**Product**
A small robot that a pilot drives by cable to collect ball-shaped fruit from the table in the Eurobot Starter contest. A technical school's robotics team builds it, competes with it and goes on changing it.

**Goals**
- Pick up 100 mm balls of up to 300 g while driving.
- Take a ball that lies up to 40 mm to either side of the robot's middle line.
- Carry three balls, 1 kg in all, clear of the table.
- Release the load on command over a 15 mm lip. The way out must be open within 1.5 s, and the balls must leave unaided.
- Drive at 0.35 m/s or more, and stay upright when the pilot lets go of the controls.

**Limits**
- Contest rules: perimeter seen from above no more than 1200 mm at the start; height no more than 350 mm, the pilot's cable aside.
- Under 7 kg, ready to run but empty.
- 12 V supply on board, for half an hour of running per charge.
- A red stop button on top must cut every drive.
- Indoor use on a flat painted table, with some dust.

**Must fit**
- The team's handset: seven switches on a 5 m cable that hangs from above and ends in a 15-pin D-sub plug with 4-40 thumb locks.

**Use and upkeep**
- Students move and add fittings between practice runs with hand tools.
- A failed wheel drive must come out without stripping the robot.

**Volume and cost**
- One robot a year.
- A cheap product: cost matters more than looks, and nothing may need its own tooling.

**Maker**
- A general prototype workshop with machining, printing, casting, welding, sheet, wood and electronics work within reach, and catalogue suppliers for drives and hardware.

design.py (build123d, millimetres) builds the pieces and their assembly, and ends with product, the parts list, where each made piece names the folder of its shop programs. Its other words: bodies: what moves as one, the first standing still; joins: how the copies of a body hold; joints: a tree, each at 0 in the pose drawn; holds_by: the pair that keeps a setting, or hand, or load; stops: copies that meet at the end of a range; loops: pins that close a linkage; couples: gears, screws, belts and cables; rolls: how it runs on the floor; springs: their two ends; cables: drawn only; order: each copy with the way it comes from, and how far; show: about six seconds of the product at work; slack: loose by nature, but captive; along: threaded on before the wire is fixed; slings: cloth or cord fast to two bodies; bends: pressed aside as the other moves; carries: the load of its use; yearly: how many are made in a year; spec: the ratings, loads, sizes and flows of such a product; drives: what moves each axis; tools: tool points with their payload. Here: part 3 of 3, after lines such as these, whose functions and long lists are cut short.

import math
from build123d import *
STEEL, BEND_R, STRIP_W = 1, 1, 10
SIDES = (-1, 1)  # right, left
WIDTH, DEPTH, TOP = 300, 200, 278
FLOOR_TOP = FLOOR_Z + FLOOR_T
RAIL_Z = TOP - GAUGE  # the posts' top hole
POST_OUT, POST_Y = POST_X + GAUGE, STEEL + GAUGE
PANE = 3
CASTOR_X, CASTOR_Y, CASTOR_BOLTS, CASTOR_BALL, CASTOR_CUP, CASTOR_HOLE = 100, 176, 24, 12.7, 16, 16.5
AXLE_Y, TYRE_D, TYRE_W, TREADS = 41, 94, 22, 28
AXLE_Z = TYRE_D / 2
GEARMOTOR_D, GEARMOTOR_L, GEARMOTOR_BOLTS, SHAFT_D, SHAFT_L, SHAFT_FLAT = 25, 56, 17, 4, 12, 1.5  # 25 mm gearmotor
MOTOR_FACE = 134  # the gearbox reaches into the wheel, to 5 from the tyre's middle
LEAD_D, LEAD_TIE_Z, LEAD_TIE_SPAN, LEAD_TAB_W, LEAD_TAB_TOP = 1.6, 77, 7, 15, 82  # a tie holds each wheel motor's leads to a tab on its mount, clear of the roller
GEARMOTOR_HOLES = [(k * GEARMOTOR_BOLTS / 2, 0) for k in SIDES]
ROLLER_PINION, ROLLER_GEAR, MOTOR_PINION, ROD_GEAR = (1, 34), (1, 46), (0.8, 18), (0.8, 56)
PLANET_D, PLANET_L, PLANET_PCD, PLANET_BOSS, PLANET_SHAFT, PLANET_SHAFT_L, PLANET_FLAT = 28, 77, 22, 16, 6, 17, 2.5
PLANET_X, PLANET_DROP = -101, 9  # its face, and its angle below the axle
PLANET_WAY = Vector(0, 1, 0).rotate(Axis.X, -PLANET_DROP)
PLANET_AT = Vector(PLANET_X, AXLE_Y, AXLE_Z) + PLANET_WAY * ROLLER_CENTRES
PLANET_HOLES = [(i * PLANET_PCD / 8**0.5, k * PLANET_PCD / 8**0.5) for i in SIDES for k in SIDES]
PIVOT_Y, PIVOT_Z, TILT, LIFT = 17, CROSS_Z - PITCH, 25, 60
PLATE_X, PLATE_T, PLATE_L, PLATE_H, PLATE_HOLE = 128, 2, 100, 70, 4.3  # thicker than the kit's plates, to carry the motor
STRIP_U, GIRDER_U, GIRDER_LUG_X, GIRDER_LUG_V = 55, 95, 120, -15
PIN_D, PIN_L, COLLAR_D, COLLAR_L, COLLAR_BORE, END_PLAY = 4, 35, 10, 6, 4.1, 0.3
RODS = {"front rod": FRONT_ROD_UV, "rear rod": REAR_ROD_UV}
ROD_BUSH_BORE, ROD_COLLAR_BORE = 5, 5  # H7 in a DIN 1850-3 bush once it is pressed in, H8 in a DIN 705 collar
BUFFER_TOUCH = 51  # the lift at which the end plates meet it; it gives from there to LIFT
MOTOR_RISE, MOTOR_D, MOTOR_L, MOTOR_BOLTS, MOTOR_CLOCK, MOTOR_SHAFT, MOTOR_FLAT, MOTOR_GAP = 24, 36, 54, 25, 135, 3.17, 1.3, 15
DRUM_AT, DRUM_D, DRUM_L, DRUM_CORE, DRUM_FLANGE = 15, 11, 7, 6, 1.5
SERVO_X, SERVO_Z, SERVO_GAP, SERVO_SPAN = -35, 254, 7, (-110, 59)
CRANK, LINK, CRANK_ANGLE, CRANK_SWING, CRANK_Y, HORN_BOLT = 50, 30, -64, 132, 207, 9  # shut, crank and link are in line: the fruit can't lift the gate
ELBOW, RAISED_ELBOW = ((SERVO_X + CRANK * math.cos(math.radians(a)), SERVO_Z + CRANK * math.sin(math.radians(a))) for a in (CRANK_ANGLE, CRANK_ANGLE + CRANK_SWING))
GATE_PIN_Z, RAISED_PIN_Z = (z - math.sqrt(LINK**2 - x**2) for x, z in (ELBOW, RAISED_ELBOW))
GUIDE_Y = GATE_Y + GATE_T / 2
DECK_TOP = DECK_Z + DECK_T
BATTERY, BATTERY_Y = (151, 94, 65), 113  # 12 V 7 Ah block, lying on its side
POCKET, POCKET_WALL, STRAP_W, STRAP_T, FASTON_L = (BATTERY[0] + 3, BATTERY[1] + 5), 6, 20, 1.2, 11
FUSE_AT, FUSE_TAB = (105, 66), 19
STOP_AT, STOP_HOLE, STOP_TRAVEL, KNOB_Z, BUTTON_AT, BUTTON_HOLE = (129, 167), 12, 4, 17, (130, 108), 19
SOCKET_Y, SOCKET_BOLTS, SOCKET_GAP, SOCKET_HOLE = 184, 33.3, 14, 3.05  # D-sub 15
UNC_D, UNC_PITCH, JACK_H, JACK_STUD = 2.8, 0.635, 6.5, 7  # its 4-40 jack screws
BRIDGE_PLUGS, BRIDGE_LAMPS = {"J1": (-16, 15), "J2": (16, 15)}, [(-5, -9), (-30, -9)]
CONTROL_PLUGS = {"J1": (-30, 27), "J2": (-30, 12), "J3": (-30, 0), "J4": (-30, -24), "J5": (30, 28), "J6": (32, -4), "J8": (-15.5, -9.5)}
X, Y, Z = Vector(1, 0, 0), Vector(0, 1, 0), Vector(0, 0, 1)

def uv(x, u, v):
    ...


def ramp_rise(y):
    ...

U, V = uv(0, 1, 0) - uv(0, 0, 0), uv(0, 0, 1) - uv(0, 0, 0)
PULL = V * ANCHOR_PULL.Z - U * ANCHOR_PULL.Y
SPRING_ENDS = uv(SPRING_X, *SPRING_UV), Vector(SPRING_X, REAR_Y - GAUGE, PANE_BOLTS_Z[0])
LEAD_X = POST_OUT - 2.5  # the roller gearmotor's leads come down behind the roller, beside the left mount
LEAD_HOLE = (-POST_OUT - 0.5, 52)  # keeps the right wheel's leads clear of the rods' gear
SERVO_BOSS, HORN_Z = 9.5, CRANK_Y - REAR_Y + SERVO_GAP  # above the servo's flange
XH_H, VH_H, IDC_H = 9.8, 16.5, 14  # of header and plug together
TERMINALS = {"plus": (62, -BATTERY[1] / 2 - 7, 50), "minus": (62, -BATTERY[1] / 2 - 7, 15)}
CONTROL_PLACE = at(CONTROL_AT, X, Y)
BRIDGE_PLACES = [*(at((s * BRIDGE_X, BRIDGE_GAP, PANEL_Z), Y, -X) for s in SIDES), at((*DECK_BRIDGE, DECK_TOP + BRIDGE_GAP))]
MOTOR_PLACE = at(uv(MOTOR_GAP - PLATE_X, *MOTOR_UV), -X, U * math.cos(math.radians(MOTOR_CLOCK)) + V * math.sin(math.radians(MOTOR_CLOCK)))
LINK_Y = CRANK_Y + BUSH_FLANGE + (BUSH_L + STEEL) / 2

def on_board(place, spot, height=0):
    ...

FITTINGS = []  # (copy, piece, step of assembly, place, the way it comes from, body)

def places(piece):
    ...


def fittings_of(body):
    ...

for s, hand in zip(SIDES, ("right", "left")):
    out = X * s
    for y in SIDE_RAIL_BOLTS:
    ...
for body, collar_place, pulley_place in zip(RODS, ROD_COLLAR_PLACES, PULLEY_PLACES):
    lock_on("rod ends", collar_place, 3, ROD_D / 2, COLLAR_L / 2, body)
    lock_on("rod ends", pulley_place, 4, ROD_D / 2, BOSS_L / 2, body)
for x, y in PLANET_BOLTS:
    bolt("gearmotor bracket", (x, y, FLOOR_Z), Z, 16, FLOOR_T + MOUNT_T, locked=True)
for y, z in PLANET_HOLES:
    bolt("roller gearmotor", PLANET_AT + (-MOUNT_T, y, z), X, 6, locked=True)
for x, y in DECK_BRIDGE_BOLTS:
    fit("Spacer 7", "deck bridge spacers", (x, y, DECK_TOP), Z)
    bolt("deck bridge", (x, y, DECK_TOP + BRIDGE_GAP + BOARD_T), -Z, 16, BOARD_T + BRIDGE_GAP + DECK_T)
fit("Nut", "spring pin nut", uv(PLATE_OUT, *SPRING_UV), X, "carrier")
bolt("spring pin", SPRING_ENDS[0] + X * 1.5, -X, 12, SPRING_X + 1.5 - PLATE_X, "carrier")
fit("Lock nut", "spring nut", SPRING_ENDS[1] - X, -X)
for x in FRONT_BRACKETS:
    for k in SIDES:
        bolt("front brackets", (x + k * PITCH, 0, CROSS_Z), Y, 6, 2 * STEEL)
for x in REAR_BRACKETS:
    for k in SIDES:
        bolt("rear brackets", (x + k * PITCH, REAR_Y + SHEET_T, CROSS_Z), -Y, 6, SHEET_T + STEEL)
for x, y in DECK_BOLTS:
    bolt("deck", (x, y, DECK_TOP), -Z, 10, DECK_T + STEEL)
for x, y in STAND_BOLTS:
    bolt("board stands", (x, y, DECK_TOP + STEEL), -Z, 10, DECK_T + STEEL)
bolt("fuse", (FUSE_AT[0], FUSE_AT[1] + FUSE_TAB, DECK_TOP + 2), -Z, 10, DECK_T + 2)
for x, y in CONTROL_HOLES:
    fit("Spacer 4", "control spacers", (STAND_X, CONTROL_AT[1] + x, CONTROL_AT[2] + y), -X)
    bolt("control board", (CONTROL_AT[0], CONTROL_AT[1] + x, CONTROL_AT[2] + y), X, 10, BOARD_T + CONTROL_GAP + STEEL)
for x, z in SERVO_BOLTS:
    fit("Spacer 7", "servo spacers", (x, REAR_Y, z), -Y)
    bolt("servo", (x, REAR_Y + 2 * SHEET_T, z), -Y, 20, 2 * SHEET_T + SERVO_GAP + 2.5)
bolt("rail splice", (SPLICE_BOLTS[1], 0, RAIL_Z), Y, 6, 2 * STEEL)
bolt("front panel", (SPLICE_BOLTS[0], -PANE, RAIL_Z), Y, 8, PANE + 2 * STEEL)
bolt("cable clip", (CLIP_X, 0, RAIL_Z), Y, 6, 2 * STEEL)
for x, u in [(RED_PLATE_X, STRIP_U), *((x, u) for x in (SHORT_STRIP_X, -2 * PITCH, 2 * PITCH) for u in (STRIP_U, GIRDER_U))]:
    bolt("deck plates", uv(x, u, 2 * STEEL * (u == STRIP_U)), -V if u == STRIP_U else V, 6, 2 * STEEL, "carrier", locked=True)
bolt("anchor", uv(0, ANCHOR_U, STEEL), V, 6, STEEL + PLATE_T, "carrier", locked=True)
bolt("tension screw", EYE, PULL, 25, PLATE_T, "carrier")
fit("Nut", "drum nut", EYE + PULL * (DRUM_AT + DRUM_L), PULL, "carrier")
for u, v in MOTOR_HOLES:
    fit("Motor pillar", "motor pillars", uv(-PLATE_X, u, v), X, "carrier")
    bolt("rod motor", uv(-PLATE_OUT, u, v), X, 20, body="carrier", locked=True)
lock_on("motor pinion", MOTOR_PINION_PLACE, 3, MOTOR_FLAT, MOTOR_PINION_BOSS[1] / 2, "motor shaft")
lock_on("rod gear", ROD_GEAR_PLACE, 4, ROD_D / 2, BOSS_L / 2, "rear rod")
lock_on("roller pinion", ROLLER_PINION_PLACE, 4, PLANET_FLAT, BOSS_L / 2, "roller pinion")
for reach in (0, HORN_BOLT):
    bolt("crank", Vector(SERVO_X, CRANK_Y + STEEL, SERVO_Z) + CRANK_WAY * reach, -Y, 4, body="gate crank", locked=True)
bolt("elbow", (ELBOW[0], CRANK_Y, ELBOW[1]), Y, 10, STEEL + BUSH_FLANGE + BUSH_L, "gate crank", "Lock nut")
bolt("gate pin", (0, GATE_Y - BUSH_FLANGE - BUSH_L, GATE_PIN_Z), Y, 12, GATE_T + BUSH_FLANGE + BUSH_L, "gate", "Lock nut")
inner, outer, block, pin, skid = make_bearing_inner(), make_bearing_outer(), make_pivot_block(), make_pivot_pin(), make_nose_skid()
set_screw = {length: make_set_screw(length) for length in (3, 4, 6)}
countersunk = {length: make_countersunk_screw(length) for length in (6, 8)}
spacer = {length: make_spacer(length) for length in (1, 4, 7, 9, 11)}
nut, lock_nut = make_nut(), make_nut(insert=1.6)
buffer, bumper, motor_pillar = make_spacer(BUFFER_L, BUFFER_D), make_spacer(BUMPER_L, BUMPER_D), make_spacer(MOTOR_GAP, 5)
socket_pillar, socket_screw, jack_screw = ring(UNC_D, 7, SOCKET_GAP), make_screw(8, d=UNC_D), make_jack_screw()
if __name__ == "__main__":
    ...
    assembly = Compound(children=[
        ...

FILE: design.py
        *[place * set_screw[3] for place in places("Set screw M3x3")],  # Set screw M3x3
        *[place * set_screw[4] for place in places("Set screw M3x4")],  # Set screw M3x4
        *[place * set_screw[6] for place in places("Set screw M3x6")],  # Set screw M3x6
        *[place * countersunk[6] for place in places("Countersunk screw M3x6")],  # Countersunk screw M3x6
        *[place * countersunk[8] for place in places("Countersunk screw M3x8")],  # Countersunk screw M3x8
        *[place * socket_screw for place in places("Socket screw")],  # Socket screw
        *[place * jack_screw for place in places("Jack screw")],  # Jack screw
        *[place * nut for place in places("Nut")],  # Nut
        *[place * lock_nut for place in places("Lock nut")],  # Lock nut
        *[place * spacer[1] for place in places("Spacer 1")],  # Spacer 1
        *[place * spacer[4] for place in places("Spacer 4")],  # Spacer 4
        *[place * spacer[7] for place in places("Spacer 7")],  # Spacer 7
        *[place * spacer[9] for place in places("Spacer 9")],  # Spacer 9
        *[place * spacer[11] for place in places("Spacer 11")],  # Spacer 11
        *[place * buffer for place in places("Buffer")],  # Buffer
        *[place * bumper for place in places("Bumper")],  # Bumper
        *[place * skid for place in places("Nose skid")],  # Nose skid
        *[place * socket_pillar for place in places("Socket pillar")],  # Socket pillar
        *[place * motor_pillar for place in places("Motor pillar")],  # Motor pillar
    ])


# ---------------------------------------------------------------- product


def made(name, material, finish, **more):
    return {name: {"folder": name.lower().replace(" ", "_"), "material": material, "finish": finish, **more}}


def bought(name, what, finish=None, material=None, grams=None, **more):
    return {name: {"bought": what, **{k: v for k, v in (("finish", finish), ("material", material), ("grams", grams)) if v}, **more}}


def thread(start, end, d=3, pitch=0.5, male=False):
    return {"male": male, "d": d, "pitch": pitch, "from": start, "to": end}


def two(*names):
    return [f"{name}-{k}" for name in names for k in (1, 2)]


def put(copies, way=None, travel=40, **more):
    return {"put": copies.split(", ") if isinstance(copies, str) else copies, **({"from": list(way), "travel": travel} if way is not None else {}), **more}


def pair(name, travel=40):
    """The right and the left copy, each from its own side."""
    return [put(f"{name}-{k}", X * s, travel) for k, s in enumerate(SIDES, 1)]


def fasten(step, *nut_path, nuts_first=False):
    """Spacers, screws, nuts. nut_path: a nut's way out on the left side, where a straight one is blocked."""
    batches = {}
    for copy, piece, of, place, way, _ in FITTINGS:
        if of == step:
            is_nut, side = "nut" in piece.lower(), math.copysign(1, place.position.X)
            rank = (1 if nuts_first else 3) if is_nut else 2 * ("screw" in piece.lower())
            path = [(leg.X * side, leg.Y, leg.Z) for leg in nut_path] if is_nut and nut_path else [tuple(round(v, 5) for v in way * 26)]
            batches.setdefault((rank, *path), []).append(copy)
    return [put(copies, path=[list(leg) for leg in path]) for (_, *path), copies in sorted(batches.items())]


def group(name, *steps):
    return {"group": name, "steps": list(steps)}


def cable(d, colour, corners, on_carrier=()):
    """Straight runs from corner to corner, joined by bends of four diameters."""
    points, bodies = [Vector(*p) for p in (*corners, *on_carrier)], ["frame"] * len(corners) + ["carrier"] * len(on_carrier)
    runs = [b - a for a, b in zip(points, points[1:])]
    through = [(bodies[0], points[0], runs[0])]
    for body, point, before, after in zip(bodies[1:], points[1:], runs, runs[1:]):
        cut = min(4 * d * math.tan(math.radians(before.get_angle(after)) / 2), 0.48 * before.length, 0.48 * after.length)
        through += [(body, point - before.normalized() * cut, before), (body, point + after.normalized() * cut, after)]
    through.append((bodies[-1], points[-1], runs[-1]))
    return {"d": d, "finish": f"{colour} plastic", "through": [[body, list(point), list(way.normalized())] for body, point, way in through]}


def lead_out(place, spot, shift=0, height=XH_H, straight=16):
    """The first two corners of a lead that leaves a plug."""
    return [on_board(place, (spot[0] + shift, spot[1]), height + k).position for k in (0, straight)]


def battery_lead(pole):
    end = Vector(0, BATTERY_Y - FASTON_L, DECK_TOP) + TERMINALS[pole]
    return [end, end - Y * 12]


def wheel_lead(s, k):
    """From a bridge, past the deck, down the mount under its tie, through the sleeve's slot and along the motor inside the roller."""
    x, y, z, tab = s * (POST_OUT - LEAD_D / 2), AXLE_Y + k, AXLE_Z + GEARMOTOR_D / 2 + 1, MOTOR_FACE - GEARMOTOR_L - 4
    down = [(100, 32 + k, 196), (116 + k, 24, 196), (116 + k, 11, 178), (116 + k, 11, 100)] if s > 0 else [(-100, LEAD_HOLE[1] + k, 194), (LEAD_HOLE[0], LEAD_HOLE[1] + k, 194), (LEAD_HOLE[0], LEAD_HOLE[1] + k, 102)]
    return [*lead_out(BRIDGE_PLACES[s > 0], BRIDGE_PLUGS["J2"], 1.25 * k), *down, (x, y, LEAD_TAB_TOP + 6), (x, y, z), (s * (tab - 14), y, z), (s * (tab - 14), AXLE_Y + 8 * k, AXLE_Z), (s * tab, AXLE_Y + 8 * k, AXLE_Z)]


def servo_lead(k):
    start, y = lead_out(CONTROL_PLACE, CONTROL_PLUGS["J5"], 2.5 * k, straight=28 - 1.5 * k), 168 + 1.3 * k
    return [*start, (start[1].X, y, SERVO_Z), (SERVO_X - 30, y, SERVO_Z)]


def roller_lead(k):
    """From the bridge on the deck, down behind the left post, round the mount and under the ramp."""
    y, z, tab = PLANET_AT.Y, PLANET_AT.Z, PLANET_X + PLANET_L + 4
    down = [(20, 24 + k, 212), (50, 24 + k, 189), (116 + k, 24 + k, 189), (116 + k, 24 + k, 112), (LEAD_X, 60 + k, 82 + k), (LEAD_X, y + k, 60), (LEAD_X, y + k, z)]
    return [*lead_out(BRIDGE_PLACES[2], BRIDGE_PLUGS["J2"], 1.25 * k, straight=12), *down, (tab + 40, y + k, z), (tab + 14, y + 8 * k, z), (tab, y + 8 * k, z)]


def rod_lead(k):
    """Out through the panel's left arch, in a slack loop to the carrier, and under the girder to the motor."""
    tab, u = (MOTOR_PLACE * Pos(0, 13 * k, -MOTOR_L - 7.5)).position, GIRDER_U + 2 + k
    frame = [*lead_out(CONTROL_PLACE, CONTROL_PLUGS["J4"], 1.25 * k), (-96 + k, 8 + k, 194), (106.2 + k, 8 + k, 194), (106.2 + k, -12, 190)]
    return frame, [uv(116 + k, 62, 12), uv(116 + k, 86, 10), uv(110 + k, 85, -7), uv(105, u, -6), uv(-48, u, -6), tab + X * 2.5, tab]


RED, GREEN, BLUE = "#b0201c paint", "#1d5230 paint", "#2f6f96 paint"
KIT, ALU, BRASS, FREE_STEEL = "steel DC01", "aluminium 6061-T6", "brass C360", "free-cutting steel 11SMnPb30"
GEARMOTOR = "DC gear motor 25 mm 12 V 99:1 85 rpm 0.5 N m, 4 mm D-shaft, with 100 nF suppression"
PLANET = "DC planetary gear motor 28 mm 12 V 14:1 490 rpm 0.17 N m, 6 mm D-shaft, with 100 nF suppression"
ROD_MOTOR = "DC motor 555 12 V 7500 rpm 15 W, with 100 nF suppression"
SERVO = "standard servo 40x20 5 V 180 degrees 1 N m, with potentiometer and round horn"
STOP_SWITCH = "push-pull emergency stop switch 12 V 15 A, normally closed"
CASTOR, BEARING = "ball transfer castor 12.7 mm", "ball bearing 6706 30x37x4"
CONTROL_CONNECTORS = ["Bridge plug-4", "Bridge plug-5", "Bridge plug-6", "Motor plug-4", "Supply plug-1", "Servo plug-1", "Ribbon plug-1"]
UNDER_SHELF = X * -4, Z * 10, X * -30, Y * 120
PIVOT_AT, AXLE_AT = [-PLATE_X, PIVOT_Y, PIVOT_Z], lambda x: [x, AXLE_Y, AXLE_Z]

product = {
    "name": "Eurobot fruit collector robot",
    "yearly": 1,
    "pieces": {
        **{k: v for name in ("Post", "Front rail", "Rear rail", "Side rail", "Rail splice", "Cross strip", "Cheek stay", "Girder", "Carrier strip", "Short strip",
                             "Gate crank", "Gate link") for k, v in made(name, KIT, RED).items()},
        **{k: v for name in ("Corner bracket", "Foot gusset", "End plate", "Girder lug", "Wall lug", "Wall splice", "Board stand", "Left motor mount", "Right motor mount", "Gearmotor bracket")
           for k, v in made(name, KIT, GREEN).items()},
        **made("Red plate", KIT, RED, folder="deck_plate"),
        **made("Blue plate", KIT, BLUE, folder="deck_plate"),
        **made("Cord anchor", KIT, "black paint"),
        **made("Clamp plate", KIT, "black paint"),
        **made("Floor", "plywood", "plywood"),
        **made("Ramp", "aluminium 5052-H32", "#2a2a2c paint"),
        **made("Side liner", "aluminium 5052-H32", "#2a2a2c paint"),
        **{k: v for name in ("Cheek", "Side wall", "Left top strip", "Right top strip", "Socket plate", "Battery frame") for k, v in made(name, "acrylic", "clear").items()},
        **made("Front panel", "acrylic", "#2e1c1e plastic"),  # smoked, and lets light through
        **made("Deck", "acrylic", "#7a3a36 plastic"),  # tinted red, and lets light through
        **made("Rear sheet", "PP", "#c9cbb8 plastic"),
        **made("Gate", "ABS", "#d2d4c2 plastic"),
        **made("Servo panel", "ABS", "#e2d9b0 plastic"),
        **made("Gate stiffener", "ABS", "#e2d9b0 plastic"),
        **made("Gate guide", "aluminium 6063-T6", "aluminium"),
        **made("Wheel", ALU, "#cfc7a0 paint"),
        **made("Wheel hub", ALU, "aluminium"),
        **made("Motor sleeve", ALU, "aluminium"),
        **made("Roller end", ALU, "black paint"),
        **{k: v for name in ("Roller gear", "Rod gear", "Rod pulley") for k, v in made(name, ALU, "black anodised").items()},
        **{k: v for name in ("Roller pinion", "Motor pinion") for k, v in made(name, FREE_STEEL, "blackened steel").items()},
        **made("Roller core", "aluminium 6063-T6", "aluminium"),
        **made("Pivot block", ALU, "black paint"),
        **made("Link bush", BRASS, "brass"),
        **made("Collar", BRASS, "nickel"),
        **made("Cord drum", BRASS, "nickel", threads=[thread([0, 0, 0], [0, 0, DRUM_L])]),
        **made("Front rod", "alloy steel 42CrMo4", "nickel", folder="rod"),
        **made("Rear rod", "alloy steel 42CrMo4", "nickel", folder="rod"),
        **made("Control board", "FR4", "#b59a62 plastic"),
        **made("Bridge board", "FR4", "#b59a62 plastic"),
        **bought("Wheel gearmotor", GEARMOTOR, "zinc steel", "steel", 98, threads=[thread([*hole, 0], [*hole, -6]) for hole in GEARMOTOR_HOLES]),
        **bought("Gearmotor shaft", GEARMOTOR, "steel", "steel"),
        **bought("Roller gearmotor", PLANET, "zinc steel", "steel", 190, threads=[thread([*hole, 0], [*hole, -6]) for hole in PLANET_HOLES]),
        **bought("Roller gearmotor shaft", PLANET, "steel", "steel"),
        **bought("Rod motor", ROD_MOTOR, "zinc steel", "steel", 200, threads=[thread([k * MOTOR_BOLTS / 2, 0, 0], [k * MOTOR_BOLTS / 2, 0, -6]) for k in SIDES]),
        **bought("Motor end cap", ROD_MOTOR, "black plastic", "PA6", 10),
        **bought("Motor shaft", ROD_MOTOR, "steel", "steel"),
        **bought("Gate servo", SERVO, "black plastic", "PA6", 52),
        **bought("Servo horn", SERVO, "#e8e4d0 paint", "aluminium", 4, threads=[thread([x, 0, HORN_Z], [x, 0, HORN_Z - depth]) for x, depth in ((0, 5), (HORN_BOLT, 3))]),
        **bought("Castor cup", CASTOR, "zinc steel", "steel", 12),
        **bought("Castor ball", CASTOR, "steel", "steel", 8),
        **bought("Bearing inner ring", BEARING, "steel", "steel", 3),
        **bought("Bearing outer ring", BEARING, "steel", "steel", 5),
        **bought("Tyre", "block-tread rubber tyre 94 x 22", "#2c2c2e rubber", "rubber", 100),
        **bought("Roller hose", "corrugated silicone hose, 39 bore", "#a596b4 plastic", "silicone", 62),
        **bought("Rod grip", "clear silicone tube, 4.5 bore, 0.5 wall", "clear", "silicone", 2),
        **bought("Rod bush", "oil-impregnated sintered bronze flanged bush 5 x 8 x 4", "bronze", "sintered bronze", 1.1),
        **bought("Rod collar", "shaft collar DIN 705 A5", "nickel", "steel", 2.6, threads=[thread([0, COLLAR_D / 2, COLLAR_L / 2], [0, ROD_COLLAR_BORE / 2, COLLAR_L / 2])]),
        **bought("Rod belt", "endless round polyurethane belt 2 mm, 152 long", "black rubber", "TPU", 0.6),
        **bought("Carrier spring", "extension spring, wire 0.7, outer 6.5, 125 coils, free length 99, 0.1 N/mm", "zinc steel", "spring steel", 7),
        **bought("Right cord", "elastic polyurethane cord 2 mm", "white plastic", "TPU", 1.3, flexible=True),
        **bought("Left cord", "elastic polyurethane cord 2 mm, 290 long", "white plastic", "TPU", 1.1, flexible=True),
        **bought("Cable tie", "cable tie 4.8 x 200", "black plastic", "PA6", 1.3, flexible=True),
        **bought("Lead tie", "cable tie 2.5 x 100", "black plastic", "PA6", 0.1, flexible=True),
        **bought("Wire tie", "plastic-coated tie wire 1 mm", "white plastic", "steel", 0.1, flexible=True),
        **bought("Tape", "adhesive cloth tape 14 x 32", "black fabric", "fabric", 0.1),
        **bought("Tape end", "adhesive cloth tape 14 x 12", "black fabric", "fabric", 0.1),
        **bought("Cable clip", "nylon P-clip 6 mm", "black plastic", "PA6", 0.5),
        **bought("Battery", "sealed lead-acid battery 12 V 7 Ah", "#17181a plastic", "ABS", 2050),
        **bought("Battery strap", "hook-and-loop strap 20 x 400", "black fabric", "fabric", 5, flexible=True),
        **bought("Tab receptacle", "fully insulated Faston 187 receptacle 15 A", "#1c1c1c plastic", "PA6", 0.8),
        **bought("Fuse holder", "blade fuse holder with 7.5 A fuse", "black plastic", "PA6", 10),
        **bought("Stop button", STOP_SWITCH, "#1c1c1c plastic", "PA6", 26, threads=[thread([0, 0, -PANE], [0, 0, 5], STOP_HOLE, 1, True)]),
        **bought("Stop plunger", STOP_SWITCH, "blackened steel", "steel", threads=[thread([0, 0, KNOB_Z], [0, 0, KNOB_Z + 7], 4, 0.7, True)]),
        **bought("Stop button nut", "panel nut M12x1", "nickel", "brass", 3, threads=[thread([0, 0, 0], [0, 0, 4], STOP_HOLE, 1)]),
        **bought("Stop knob", "red mushroom knob 30 mm, M4", "#a81c24 plastic", "bakelite", 9, threads=[thread([0, 0, 0], [0, 0, 7], 4, 0.7)]),
        **bought("Main switch", "latching push-button switch 12 V 10 A, 19 mm", "#141414 plastic", "PA6", 16, threads=[thread([0, 0, 0], [0, 0, -12], BUTTON_HOLE, 1, True)]),
        **bought("Main switch nut", "panel nut M19x1", "black plastic", "PA6", 1, threads=[thread([0, 0, 0], [0, 0, 4], BUTTON_HOLE, 1)]),
        **bought("Tether socket", "D-sub 15 ribbon socket", "#9a9c9a plastic", "steel", 9),
        **bought("Jack screw", "D-sub jack screw 4-40 UNC", "nickel", "brass", 1.2,
                 threads=[thread([0, 0, 0], [0, 0, -JACK_STUD], UNC_D, UNC_PITCH, True), thread([0, 0, JACK_H], [0, 0, JACK_H - 5], UNC_D, UNC_PITCH)]),
        **bought("Socket screw", "pan head screw 4-40 UNC x 5/16", "zinc steel", "steel", 0.6, threads=[thread([0, 0, 0], [0, 0, -8], UNC_D, UNC_PITCH, True)]),
        **bought("Tether plug", "D-sub 15 plug in metal hood, on the 5 m tether", "chrome", "zinc", 38),
        **bought("Cable guard", "D-sub 15 plug in metal hood, on the 5 m tether", "#b8bcc0 plastic", "HDPE", 2),  # the tether ends here
        **bought("Lock screw", "D-sub thumb lock 4-40 UNC", "chrome", "steel", 4, threads=[thread([0, 0, -8], [0, 0, -12.5], UNC_D, UNC_PITCH, True)]),
        **bought("Ribbon cable", "ribbon cable 15 x 1.27", "#8d8a88 plastic", "PVC", 12, flexible=True),
        **bought("Ribbon plug", "IDC 2x8 connector, plug in box header", "#55565a plastic", "PBT-GF30", 4),
        **bought("Supply plug", "JST VH 2-pin connector 10 A, plug in header", "white plastic", "PA6", 1.5),
        **bought("Bridge plug", "JST XH 4-pin connector 3 A, plug in header", "white plastic", "PA6", 0.8),
        **bought("Motor plug", "JST XH 2-pin connector 3 A, plug in header", "white plastic", "PA6", 0.5),
        **bought("Servo plug", "JST XH 3-pin connector 3 A, plug in header", "white plastic", "PA6", 0.6),
        **bought("Lamp", "red LED, 3 mm dome, 2 V 5 mA", "#ff2020 plastic", "PC"),
        **bought("Pivot pin", f"ISO2338 {PIN_D}x{PIN_L}"),
        **{f"Screw M3x{n}": {"bought": f"ISO7045 M3x{n}"} for n in (6, 8, 10, 12, 16, 20, 25)},
        **{f"Locked screw M3x{n}": {"bought": f"ISO7045 M3x{n} with thread lock"} for n in (4, 6, 16, 20)},
        **{f"Set screw M3x{n}": {"bought": f"ISO4026 M3x{n} with thread lock"} for n in (3, 4, 6)},
        **{f"Countersunk screw M3x{n}": {"bought": f"ISO10642 M3x{n} with thread lock"} for n in (6, 8)},
        **bought("Nut", "ISO4032 M3"),
        **bought("Lock nut", "ISO10511 M3"),
        **{k: v for n in (1, 4, 7, 9, 11) for k, v in bought(f"Spacer {n}", f"nylon spacer 3.2 x 6 x {n}", "white plastic", "PA6", 0.03 * n).items()},
        **bought("Buffer", "rubber bumper 16 x 10, 70 Shore A, with steel sleeve 3.2 x 6", "black rubber", "rubber", 3.5),
        **bought("Bumper", "rubber bumper 16 x 8 with steel sleeve 3.2", "black rubber", "rubber", 2.5),
        **bought("Nose skid", "screw-on nylon glide 10 x 8", "black plastic", "PA6", 0.5),
        **bought("Socket pillar", "round standoff 7 x 14, tapped 4-40 UNC", "black paint", "aluminium", 1.2, threads=[thread([0, 0, 0], [0, 0, SOCKET_GAP], UNC_D, UNC_PITCH)]),
        **bought("Motor pillar", "brass spacer 3.2 x 5 x 15", "nickel", "brass", 1.5),
    },
    "bodies": {
        "frame": ["Floor-1"],
        **{f"{hand} wheel": [f"{name}-{k}" for name in ("Wheel", "Wheel hub", "Tyre", "Gearmotor shaft")] + fittings_of(f"{hand} wheel") for k, hand in ((1, "right"), (2, "left"))},
        "roller": ["Roller core-1", "Roller hose-1", "Roller gear-1", "Roller end-1", *two("Bearing outer ring")],
        "roller pinion": ["Roller gearmotor shaft-1", "Roller pinion-1", *fittings_of("roller pinion")],
        "carrier": ["Girder-1", "Carrier strip-1", "Short strip-1", "Red plate-1", "Blue plate-1", "Cord anchor-1", "Cord drum-1", "Rod motor-1", "Motor end cap-1", "Cable tie-1",
                    "Rod belt-1", "Corner bracket-6", "Corner bracket-7", "Rod bush-3", "Rod bush-4", *two("End plate", "Girder lug", "Rod bush", "Wire tie"), *fittings_of("carrier")],
        "front rod": ["Front rod-1", "Rod grip-1", "Rod pulley-1", "Rod collar-1", *fittings_of("front rod")],
        "rear rod": ["Rear rod-1", "Rod grip-2", "Rod pulley-2", "Rod collar-2", "Rod gear-1", *fittings_of("rear rod")],
        "motor shaft": ["Motor shaft-1", "Motor pinion-1", *fittings_of("motor shaft")],
        "gate crank": ["Servo horn-1", "Gate crank-1", "Link bush-1", *fittings_of("gate crank")],
        "gate link": ["Gate link-1"],
        "gate": ["Gate-1", "Gate stiffener-1", "Link bush-2", *fittings_of("gate")],
        "stop knob": ["Stop plunger-1", "Stop knob-1"],
        "right castor": ["Castor ball-1"],
        "left castor": ["Castor ball-2"],
    },
    "joins": [
        # Tyres, hose and grips are stretched on and the receptacles pushed on, not pressed; the glue in the roller is retaining compound
        *([f"Tyre-{k}", f"Wheel-{k}", "press"] for k in (1, 2)),
        *(join for k, end in ((1, "Roller gear-1"), (2, "Roller end-1")) for join in ([f"Bearing outer ring-{k}", end, "glue"], [end, "Roller core-1", "glue"])),
        ["Roller hose-1", "Roller core-1", "press"], ["Rod grip-1", "Front rod-1", "press"], ["Rod grip-2", "Rear rod-1", "press"],
        *([f"Rod bush-{n}", f"End plate-{k}", "press"] for k in (1, 2) for n in (k, k + 2)),
        ["Gate stiffener-1", "Gate-1", "glue"], ["Battery frame-1", "Deck-1", "glue"],
        ["Battery strap-1", "Battery-1", "tie"], ["Battery strap-1", "Deck-1", "tie"], *([receptacle, "Battery-1", "press"] for receptacle in two("Tab receptacle")),
        ["Tape-1", "Front panel-1", "glue"], ["Tape end-1", "Front panel-1", "glue"],
        ["Cable tie-1", "Rod motor-1", "tie"], *([tie, "Girder-1", "tie"] for tie in two("Wire tie")),
        ["Lead tie-1", "Right motor mount-1", "tie"], ["Lead tie-2", "Left motor mount-1", "tie"],
        ["Right cord-1", "Cord drum-1", "tie"], ["Left cord-1", "Cord drum-1", "tie"],
        # The ribbon is pressed into insulation-displacement contacts
        ["Ribbon cable-1", "Tether socket-1", "crimp"], ["Ribbon cable-1", "Ribbon plug-1", "crimp"],
        # Only a connector's header is soldered: its plug, one piece with it here, pulls out
        *([part, f"Bridge board-{k}", "solder"] for k in (1, 2, 3) for part in (f"Bridge plug-{k}", f"Motor plug-{k}", f"Lamp-{2 * k - 1}", f"Lamp-{2 * k}")),
        *([part, "Control board-1", "solder"] for part in (*CONTROL_CONNECTORS, "Lamp-7", "Lamp-8")),
    ],
    "joints": [
        {"name": "right wheel", "type": "hinge", "on": "frame", "moves": "right wheel", "at": AXLE_AT(-MOTOR_FACE), "axis": [1, 0, 0]},
        {"name": "left wheel", "type": "hinge", "on": "frame", "moves": "left wheel", "at": AXLE_AT(MOTOR_FACE), "axis": [1, 0, 0]},
        {"name": "carrier", "type": "hinge", "on": "frame", "moves": "carrier", "at": PIVOT_AT, "axis": [-1, 0, 0], "range": [0, LIFT]},
        {"name": "roller", "type": "hinge", "on": "frame", "moves": "roller", "at": AXLE_AT(0), "axis": [-1, 0, 0]},
        {"name": "roller pinion", "type": "hinge", "on": "frame", "moves": "roller pinion", "at": list(PLANET_AT), "axis": [-1, 0, 0]},
        *({"name": body, "type": "hinge", "on": "carrier", "moves": body, "at": list(uv(-PLATE_X, *spot)), "axis": [1, 0, 0]} for body, spot in RODS.items()),
        {"name": "motor shaft", "type": "hinge", "on": "carrier", "moves": "motor shaft", "at": list(MOTOR_PLACE.position), "axis": [1, 0, 0]},
        {"name": "gate crank", "type": "hinge", "on": "frame", "moves": "gate crank", "at": [SERVO_X, CRANK_Y, SERVO_Z], "axis": [0, -1, 0], "range": [0, CRANK_SWING]},
        {"name": "gate link", "type": "hinge", "on": "gate crank", "moves": "gate link", "at": [ELBOW[0], LINK_Y, ELBOW[1]], "axis": [0, -1, 0]},
        {"name": "gate", "type": "slide", "on": "frame", "moves": "gate", "at": [0, GUIDE_Y, GATE_PIN_Z], "axis": [0, 0, 1], "range": [0, RAISED_PIN_Z - GATE_PIN_Z]},
        {"name": "stop", "type": "slide", "on": "frame", "moves": "stop knob", "at": [*STOP_AT, TOP + PANE], "axis": [0, 0, -1], "range": [0, STOP_TRAVEL], "holds_by": ["Stop button-1", "Stop plunger-1"]},
        *({"name": f"{hand} castor", "type": "ball", "on": "frame", "moves": f"{hand} castor", "at": [s * CASTOR_X, CASTOR_Y, CASTOR_BALL / 2], "axis": [0, 0, 1], "slack": True}
          for s, hand in zip(SIDES, ("right", "left"))),
    ],
    "stops": [{"joint": "carrier", "at": 0, "between": ["End plate-1", "Bumper-1"]}, {"joint": "carrier", "at": BUFFER_TOUCH, "between": ["End plate-1", "Buffer-1"]}],
    "bends": [[f"Buffer-{k}", f"End plate-{k}"] for k in (1, 2)],
    "slings": [["Right cord-1", "frame", "carrier"], ["Left cord-1", "frame", "carrier"]],
    "springs": [{"copy": "Carrier spring-1", "from": ["carrier", list(SPRING_ENDS[0])], "to": ["frame", list(SPRING_ENDS[1])]}],
    "loops": [{"between": ["gate link", "gate"], "at": [0, LINK_Y, GATE_PIN_Z], "axis": [0, 1, 0]}],
    "couples": [
        {"follows": "roller pinion", "drive": "roller", "ratio": -ROLLER_GEAR[1] / ROLLER_PINION[1], "between": ["Roller pinion-1", "Roller gear-1"]},
        {"follows": "motor shaft", "drive": "rear rod", "ratio": -ROD_GEAR[1] / MOTOR_PINION[1], "between": ["Motor pinion-1", "Rod gear-1"]},
        {"follows": "front rod", "drive": "rear rod", "between": ["Rod pulley-1", "Rod pulley-2"], "belt": "Rod belt-1"},
    ],
    "drives": [
        {"joint": "right wheel", "by": ["Wheel gearmotor-1", "Gearmotor shaft-1"], "rated": 0.5, "peak": 1.1, "speed": 510},
        {"joint": "left wheel", "by": ["Wheel gearmotor-2", "Gearmotor shaft-2"], "rated": 0.5, "peak": 1.1, "speed": 510},
        {"joint": "roller", "by": ["Roller gearmotor-1", "Roller gearmotor shaft-1"], "rated": 0.22, "peak": 0.34, "speed": 2170},
        {"joint": "rear rod", "by": ["Rod motor-1", "Motor shaft-1"], "rated": 0.056, "peak": 0.077, "speed": 14400},
        {"joint": "gate crank", "by": ["Gate servo-1", "Servo horn-1"], "rated": 0.3, "peak": 0.9, "speed": 140},
    ],
    "rolls": {"along": [0, -1, 0], "wheels": [["right wheel", "Tyre-1"], ["left wheel", "Tyre-2"]]},
    "tools": [{"on": "Ramp-1", "at": [0, 150, FLOOR_TOP + ramp_rise(150) + STEEL], "payload_kg": 1}],
    "carries": [{"on": ["Ramp-1"], "newtons": 10}],
    # 12 V, 7.5 A: battery, fuse, main switch, stop button (normally closed), control board J1; the stop button cuts every drive.
    # 5 V, 2 A: converter on the control board, for its controller and the servo.
    # Wheel motors: a DRV8871 on each front bridge board (J2), limited to 2.1 A; 12 V and two signals come from control board J2 and J3.
    # The controller ramps them at 0.2 g, under the 0.28 g at which the castors lift.
    # Roller gearmotor: the bridge board on the deck, fed from control board J8. Rod motor: the control board's DRV8871 (J4). Each is limited to 2.1 A.
    # Gate servo: control board J5.
    # Pilot's switches: tether, D-sub 15, ribbon, control board J6. The pilot's box and the controller's program are left out
    "cables": [
        cable(2.2, "red", [*battery_lead("plus"), (FUSE_AT[0], 36, 205), (FUSE_AT[0], 36, DECK_TOP + 4), (FUSE_AT[0], FUSE_AT[1] - 13, DECK_TOP + 4)]),
        cable(2.2, "red", [(FUSE_AT[0], FUSE_AT[1] + 13, DECK_TOP + 10), (FUSE_AT[0], BUTTON_AT[1] - 4, DECK_TOP + 10), (BUTTON_AT[0], BUTTON_AT[1] - 4, 225), (BUTTON_AT[0], BUTTON_AT[1] - 4, TOP - 25)]),
        cable(2.2, "red", [(BUTTON_AT[0], BUTTON_AT[1] + 4, TOP - 25), (BUTTON_AT[0], BUTTON_AT[1] + 4, 232), (STOP_AT[0] + 7, STOP_AT[1], 228), (STOP_AT[0] + 7, STOP_AT[1], TOP - 31)]),
        cable(2.2, "red", [(STOP_AT[0] - 7, STOP_AT[1], TOP - 31), (STOP_AT[0] - 7, STOP_AT[1], 225), (110, 130, 225), (110, 40, RAIL_Z - 10), (110, 5, RAIL_Z - 10), (70, 5, RAIL_Z - 10), (30, 52, RAIL_Z - 10),
                           *lead_out(CONTROL_PLACE, CONTROL_PLUGS["J1"], -2, VH_H)[::-1]]),
        cable(2.2, "black", [*battery_lead("minus"), (30, 40, 205), (20, 58, 253), *lead_out(CONTROL_PLACE, CONTROL_PLUGS["J1"], 2, VH_H)[::-1]]),
        cable(3.4, "grey", [*lead_out(CONTROL_PLACE, CONTROL_PLUGS["J2"], straight=25), *lead_out(BRIDGE_PLACES[0], BRIDGE_PLUGS["J1"], straight=30)[::-1]]),
        cable(3.4, "grey", [*lead_out(CONTROL_PLACE, CONTROL_PLUGS["J3"], straight=25), (10, 44, 226), (60, 50, 244), *lead_out(BRIDGE_PLACES[1], BRIDGE_PLUGS["J1"], straight=28)[::-1]]),
        cable(3.4, "grey", [*lead_out(CONTROL_PLACE, CONTROL_PLUGS["J8"], straight=20), *lead_out(BRIDGE_PLACES[2], BRIDGE_PLUGS["J1"], straight=18)[::-1]]),
        *(cable(LEAD_D, colour, wheel_lead(s, k)) for s in SIDES for k, colour in zip(SIDES, ("red", "black"))),
        *(cable(LEAD_D, colour, roller_lead(k)) for k, colour in zip(SIDES, ("red", "black"))),
        *(cable(LEAD_D, colour, *rod_lead(k)) for k, colour in zip(SIDES, ("red", "black"))),
        *(cable(1.2, colour, servo_lead(k)) for k, colour in ((-1, "yellow"), (0, "red"), (1, "black"))),
    ],
    "order": [
        put("Floor-1"),
        put(two("Side rail"), Z), *fasten("side rails"),
        put("Castor cup-1, Castor ball-1", -Z), put("Castor cup-2, Castor ball-2", -Z), *fasten("castors"),
        put("Gearmotor bracket-1", Z), *fasten("gearmotor bracket"), put("Roller gearmotor-1, Roller gearmotor shaft-1", X), *fasten("roller gearmotor"),
        put("Roller pinion-1", -X), *fasten("roller pinion"),
        put(two("Clamp plate"), Z), put("Right motor mount-1", -X, 100), put("Left motor mount-1", X, 100), *fasten("motor mounts"), *fasten("skids"),
        group("roller", put("Roller core-1"), put("Roller hose-1", X, 220), put("Roller gear-1", -X), put("Roller end-1", X),
              put("Bearing outer ring-1, Bearing inner ring-1", -X), put("Bearing outer ring-2, Bearing inner ring-2", X)),
        *(group(f"{hand} drive", put(f"Motor sleeve-{k}"), put(f"Wheel gearmotor-{k}, Gearmotor shaft-{k}", X * -s), *fasten(f"{hand} motor"), put(f"Wheel hub-{k}", X * s), *fasten(f"{hand} hub"))
          for k, s, hand in ((1, -1, "right"), (2, 1, "left"))),
        put("@roller", path=[list(PLANET_WAY * -5), [0, 0, 70]]), put("@right drive", -X, 70), put("@left drive", X, 70), *fasten("sleeves"),
        *(group(f"{hand} post", put(f"Post-{k}"), put(f"Cheek stay-{k}", -Y), *fasten(f"{hand} stay", Z * 20, nuts_first=True), put(f"Pivot block-{k}", Y), *fasten(f"{hand} block"), *fasten(f"{hand} buffer"))
          for k, hand in ((1, "right"), (2, "left"))),
        put("@right post", path=[[0, 0, 10], [0, -40, 0]]), put("@left post", path=[[0, 0, 10], [0, -40, 0]]), *fasten("front posts"), *fasten("bumpers"),
        group("cross strip", put("Cross strip-1"), put([f"Corner bracket-{k}" for k in (1, 2, 3)], Y), *fasten("front brackets")),
        put("@cross strip", -Y), *fasten("cross strip"),
        *(group(f"{hand} plate", put(f"End plate-{k}"), put(f"Corner bracket-{k + 5}, Rod bush-{k}, Rod bush-{k + 2}", X * s), *fasten(f"{hand} plate"))
          for k, s, hand in ((1, -1, "right"), (2, 1, "left"))),
        group("tensioner", put("Cord anchor-1"), *fasten("tension screw"), put("Cord drum-1", PULL, 12), *fasten("drum nut")),
        group("rod motor", put("Rod motor-1, Motor end cap-1, Motor shaft-1"), put("Motor pinion-1", -X), *fasten("motor pinion")),
        group("front rod", put("Front rod-1"), put("Rod grip-1", X, 260)),
        group("rear rod", put("Rear rod-1"), put("Rod grip-2", X, 260), put("Rod gear-1", -X), *fasten("rod gear")),
        group("carrier", put("Blue plate-1"), put("Girder-1, Carrier strip-1", -V), put("Red plate-1", V), put("Short strip-1", V), *fasten("deck plates"), put("@tensioner", V), *fasten("anchor", X * 40, nuts_first=True),
              put(two("Girder lug"), -V), *fasten("girder lugs"), put("@right plate", -X), put("@front rod", X), put("@rear rod", X), put("@left plate", X), *fasten("end plates"),
              *fasten("spring pin nut"), *fasten("spring pin"),
              *fasten("motor pillars"), put("@rod motor", path=[[16, 0, 0], list(V * -60)]), *fasten("rod motor"),
              put("Cable tie-1", in_place="tied"), put(two("Rod collar"), -X), put(two("Rod pulley"), X), *fasten("rod ends"),
              put("Rod belt-1", in_place="wound"),  # it comes endless, and is stretched over the pulleys' rims
              put(two("Wire tie"), in_place="tied")),
        put("@carrier", -Y, 130), *pair("Pivot pin"), *fasten("pivot pins"), *pair("Collar"), *fasten("pivot collars"),
        put("Post-3, Post-4", Y), *pair("Foot gusset"), *fasten("rear posts"),
        group("control board", put("Control board-1"), put(CONTROL_CONNECTORS, X), put("Lamp-7, Lamp-8", -X)),
        *(group(f"bridge {k}", put(f"Bridge board-{k}"), put(f"Bridge plug-{k}, Motor plug-{k}", up), put(f"Lamp-{2 * k - 1}, Lamp-{2 * k}", -up)) for k, up in ((1, Y), (2, Y), (3, Z))),
        group("deck", put("Deck-1"), put("Battery frame-1, Fuse holder-1", Z), *fasten("fuse"), put(two("Board stand"), Z), *fasten("board stands"),
              *fasten("deck bridge spacers"), put("@bridge 3", Z), *fasten("deck bridge")),
        put("@deck", Z, 110),
        group("rear wall", put("Rear sheet-1"), put("Corner bracket-4, Corner bracket-5", -Y), *fasten("rear brackets"), put("Servo panel-1", Y), *fasten("servo spacers"),
              put("Gate servo-1, Servo horn-1", Z), *fasten("servo")),
        put("@rear wall", Y, 50), *fasten("rear sheet"), *fasten("deck"),
        put("Rear rail-1", Y), *fasten("rear rail"), *fasten("guide spacers"), put(two("Gate guide"), Y), *fasten("guides", Y * -20, X * 30),
        group("gate", put("Gate link-1"), put("Link bush-1", -Y), put("Gate crank-1", -Y), *fasten("elbow"), put("Link bush-2", Y), put("Gate-1", Y), put("Gate stiffener-1", Y), *fasten("gate pin")),
        put("@gate", Z, 170), *fasten("crank"),
        group("front rail", put("Front rail-2"), put("Rail splice-1, Wall lug-2, Cable clip-1", Y), *fasten("rail splice"), *fasten("cable clip")),
        put("@front rail", Z), put("Front rail-1", -Y), *fasten("front rails"), put("Wall lug-1", Y), *fasten("wall lugs"),
        group("front panel", put("Front panel-1"), put("Tape-1, Tape end-1", -Y), *fasten("bridge spacers"), put("@bridge 1", Y), put("@bridge 2", Y), *fasten("bridge boards")),
        *fasten("panel spacers"), put("@front panel", -Y), *fasten("front panel"),
        *fasten("control spacers"), put("@control board", -X), *fasten("control board", X * -26, Z * 100),
        put("Right cord-1", in_place="threaded"), put("Left cord-1", in_place="threaded"), put(two("Lead tie"), in_place="tied"),
        *pair("Side liner"), *pair("Side wall"), *fasten("wall feet", *UNDER_SHELF), *pair("Cheek"), *fasten("cheek feet", *UNDER_SHELF),
        put("Wall splice-1", X, 20), put("Wall splice-2", -X, 20), *fasten("stays"),
        *fasten("wall tops", X * -10, Y * 20, Z * 30), *fasten("walls, upper", X * -26, Y * -20, Z * 60), *fasten("walls, lower", X * -26, Z * -80, Y * 40),
        put("Ramp-1", path=[[0, 0, 4], [0, 170, 0]]), *fasten("ramp"), *pair("Wheel"), *fasten("wheels"), *pair("Tyre"),
        *fasten("spring nut", X * -26, Z * -80, Y * 40), put("Carrier spring-1", in_place="opened"),  # its eyes are hooked on

        put("Battery-1", Z, 110), put("Battery strap-1", in_place="tied"), put(two("Tab receptacle"), path=[[0, -8, 0], [15, 0, 0], [0, 0, 100]]),
        group("switches", put("Left top strip-1"), put("Stop button-1, Stop plunger-1", -Z), put("Stop button nut-1", Z), put("Stop knob-1", Z), put("Main switch-1", Z), put("Main switch nut-1", -Z)),
        put("@switches", Z), put("Right top strip-1", Z),
        *fasten("strips, front", Z * -8, Y * 10, X * -40, Z * 40), *fasten("strips, rear", Z * -8, Y * -10, X * -40, Z * 40),
        group("socket", put("Socket plate-1"), *fasten("socket pillars"), put("Tether socket-1", Z), *fasten("socket")),
        put("@socket", Z), *fasten("socket plate", Z * -8, Y * -30, Z * 40),
        put("Ribbon cable-1", in_place="threaded"),  # it comes with its socket and plug on it, and is only plugged in
        put("Tether plug-1, Cable guard-1", Z), put(two("Lock screw"), Z),
    ],
    "show": [
        {"move": {"roll": 150, "carrier": LIFT, "roller": 720, "rear rod": 1440}, "seconds": 1.5},
        {"move": {"roll": 220, "carrier": 0, "roller": 2160, "rear rod": 4320}, "seconds": 1.3},
        {"move": {"roll": 0}, "seconds": 1.2},
        {"move": {"gate crank": CRANK_SWING}, "seconds": 1.1},
        {"move": {"gate crank": 0}, "seconds": 1.1},
    ],
    # The mass is an estimate, 4 kg of robot and its 2 kg battery
    "spec": {"grams": 6000, "volts": 12, "watts": 40, "run_hours": 0.5},
}
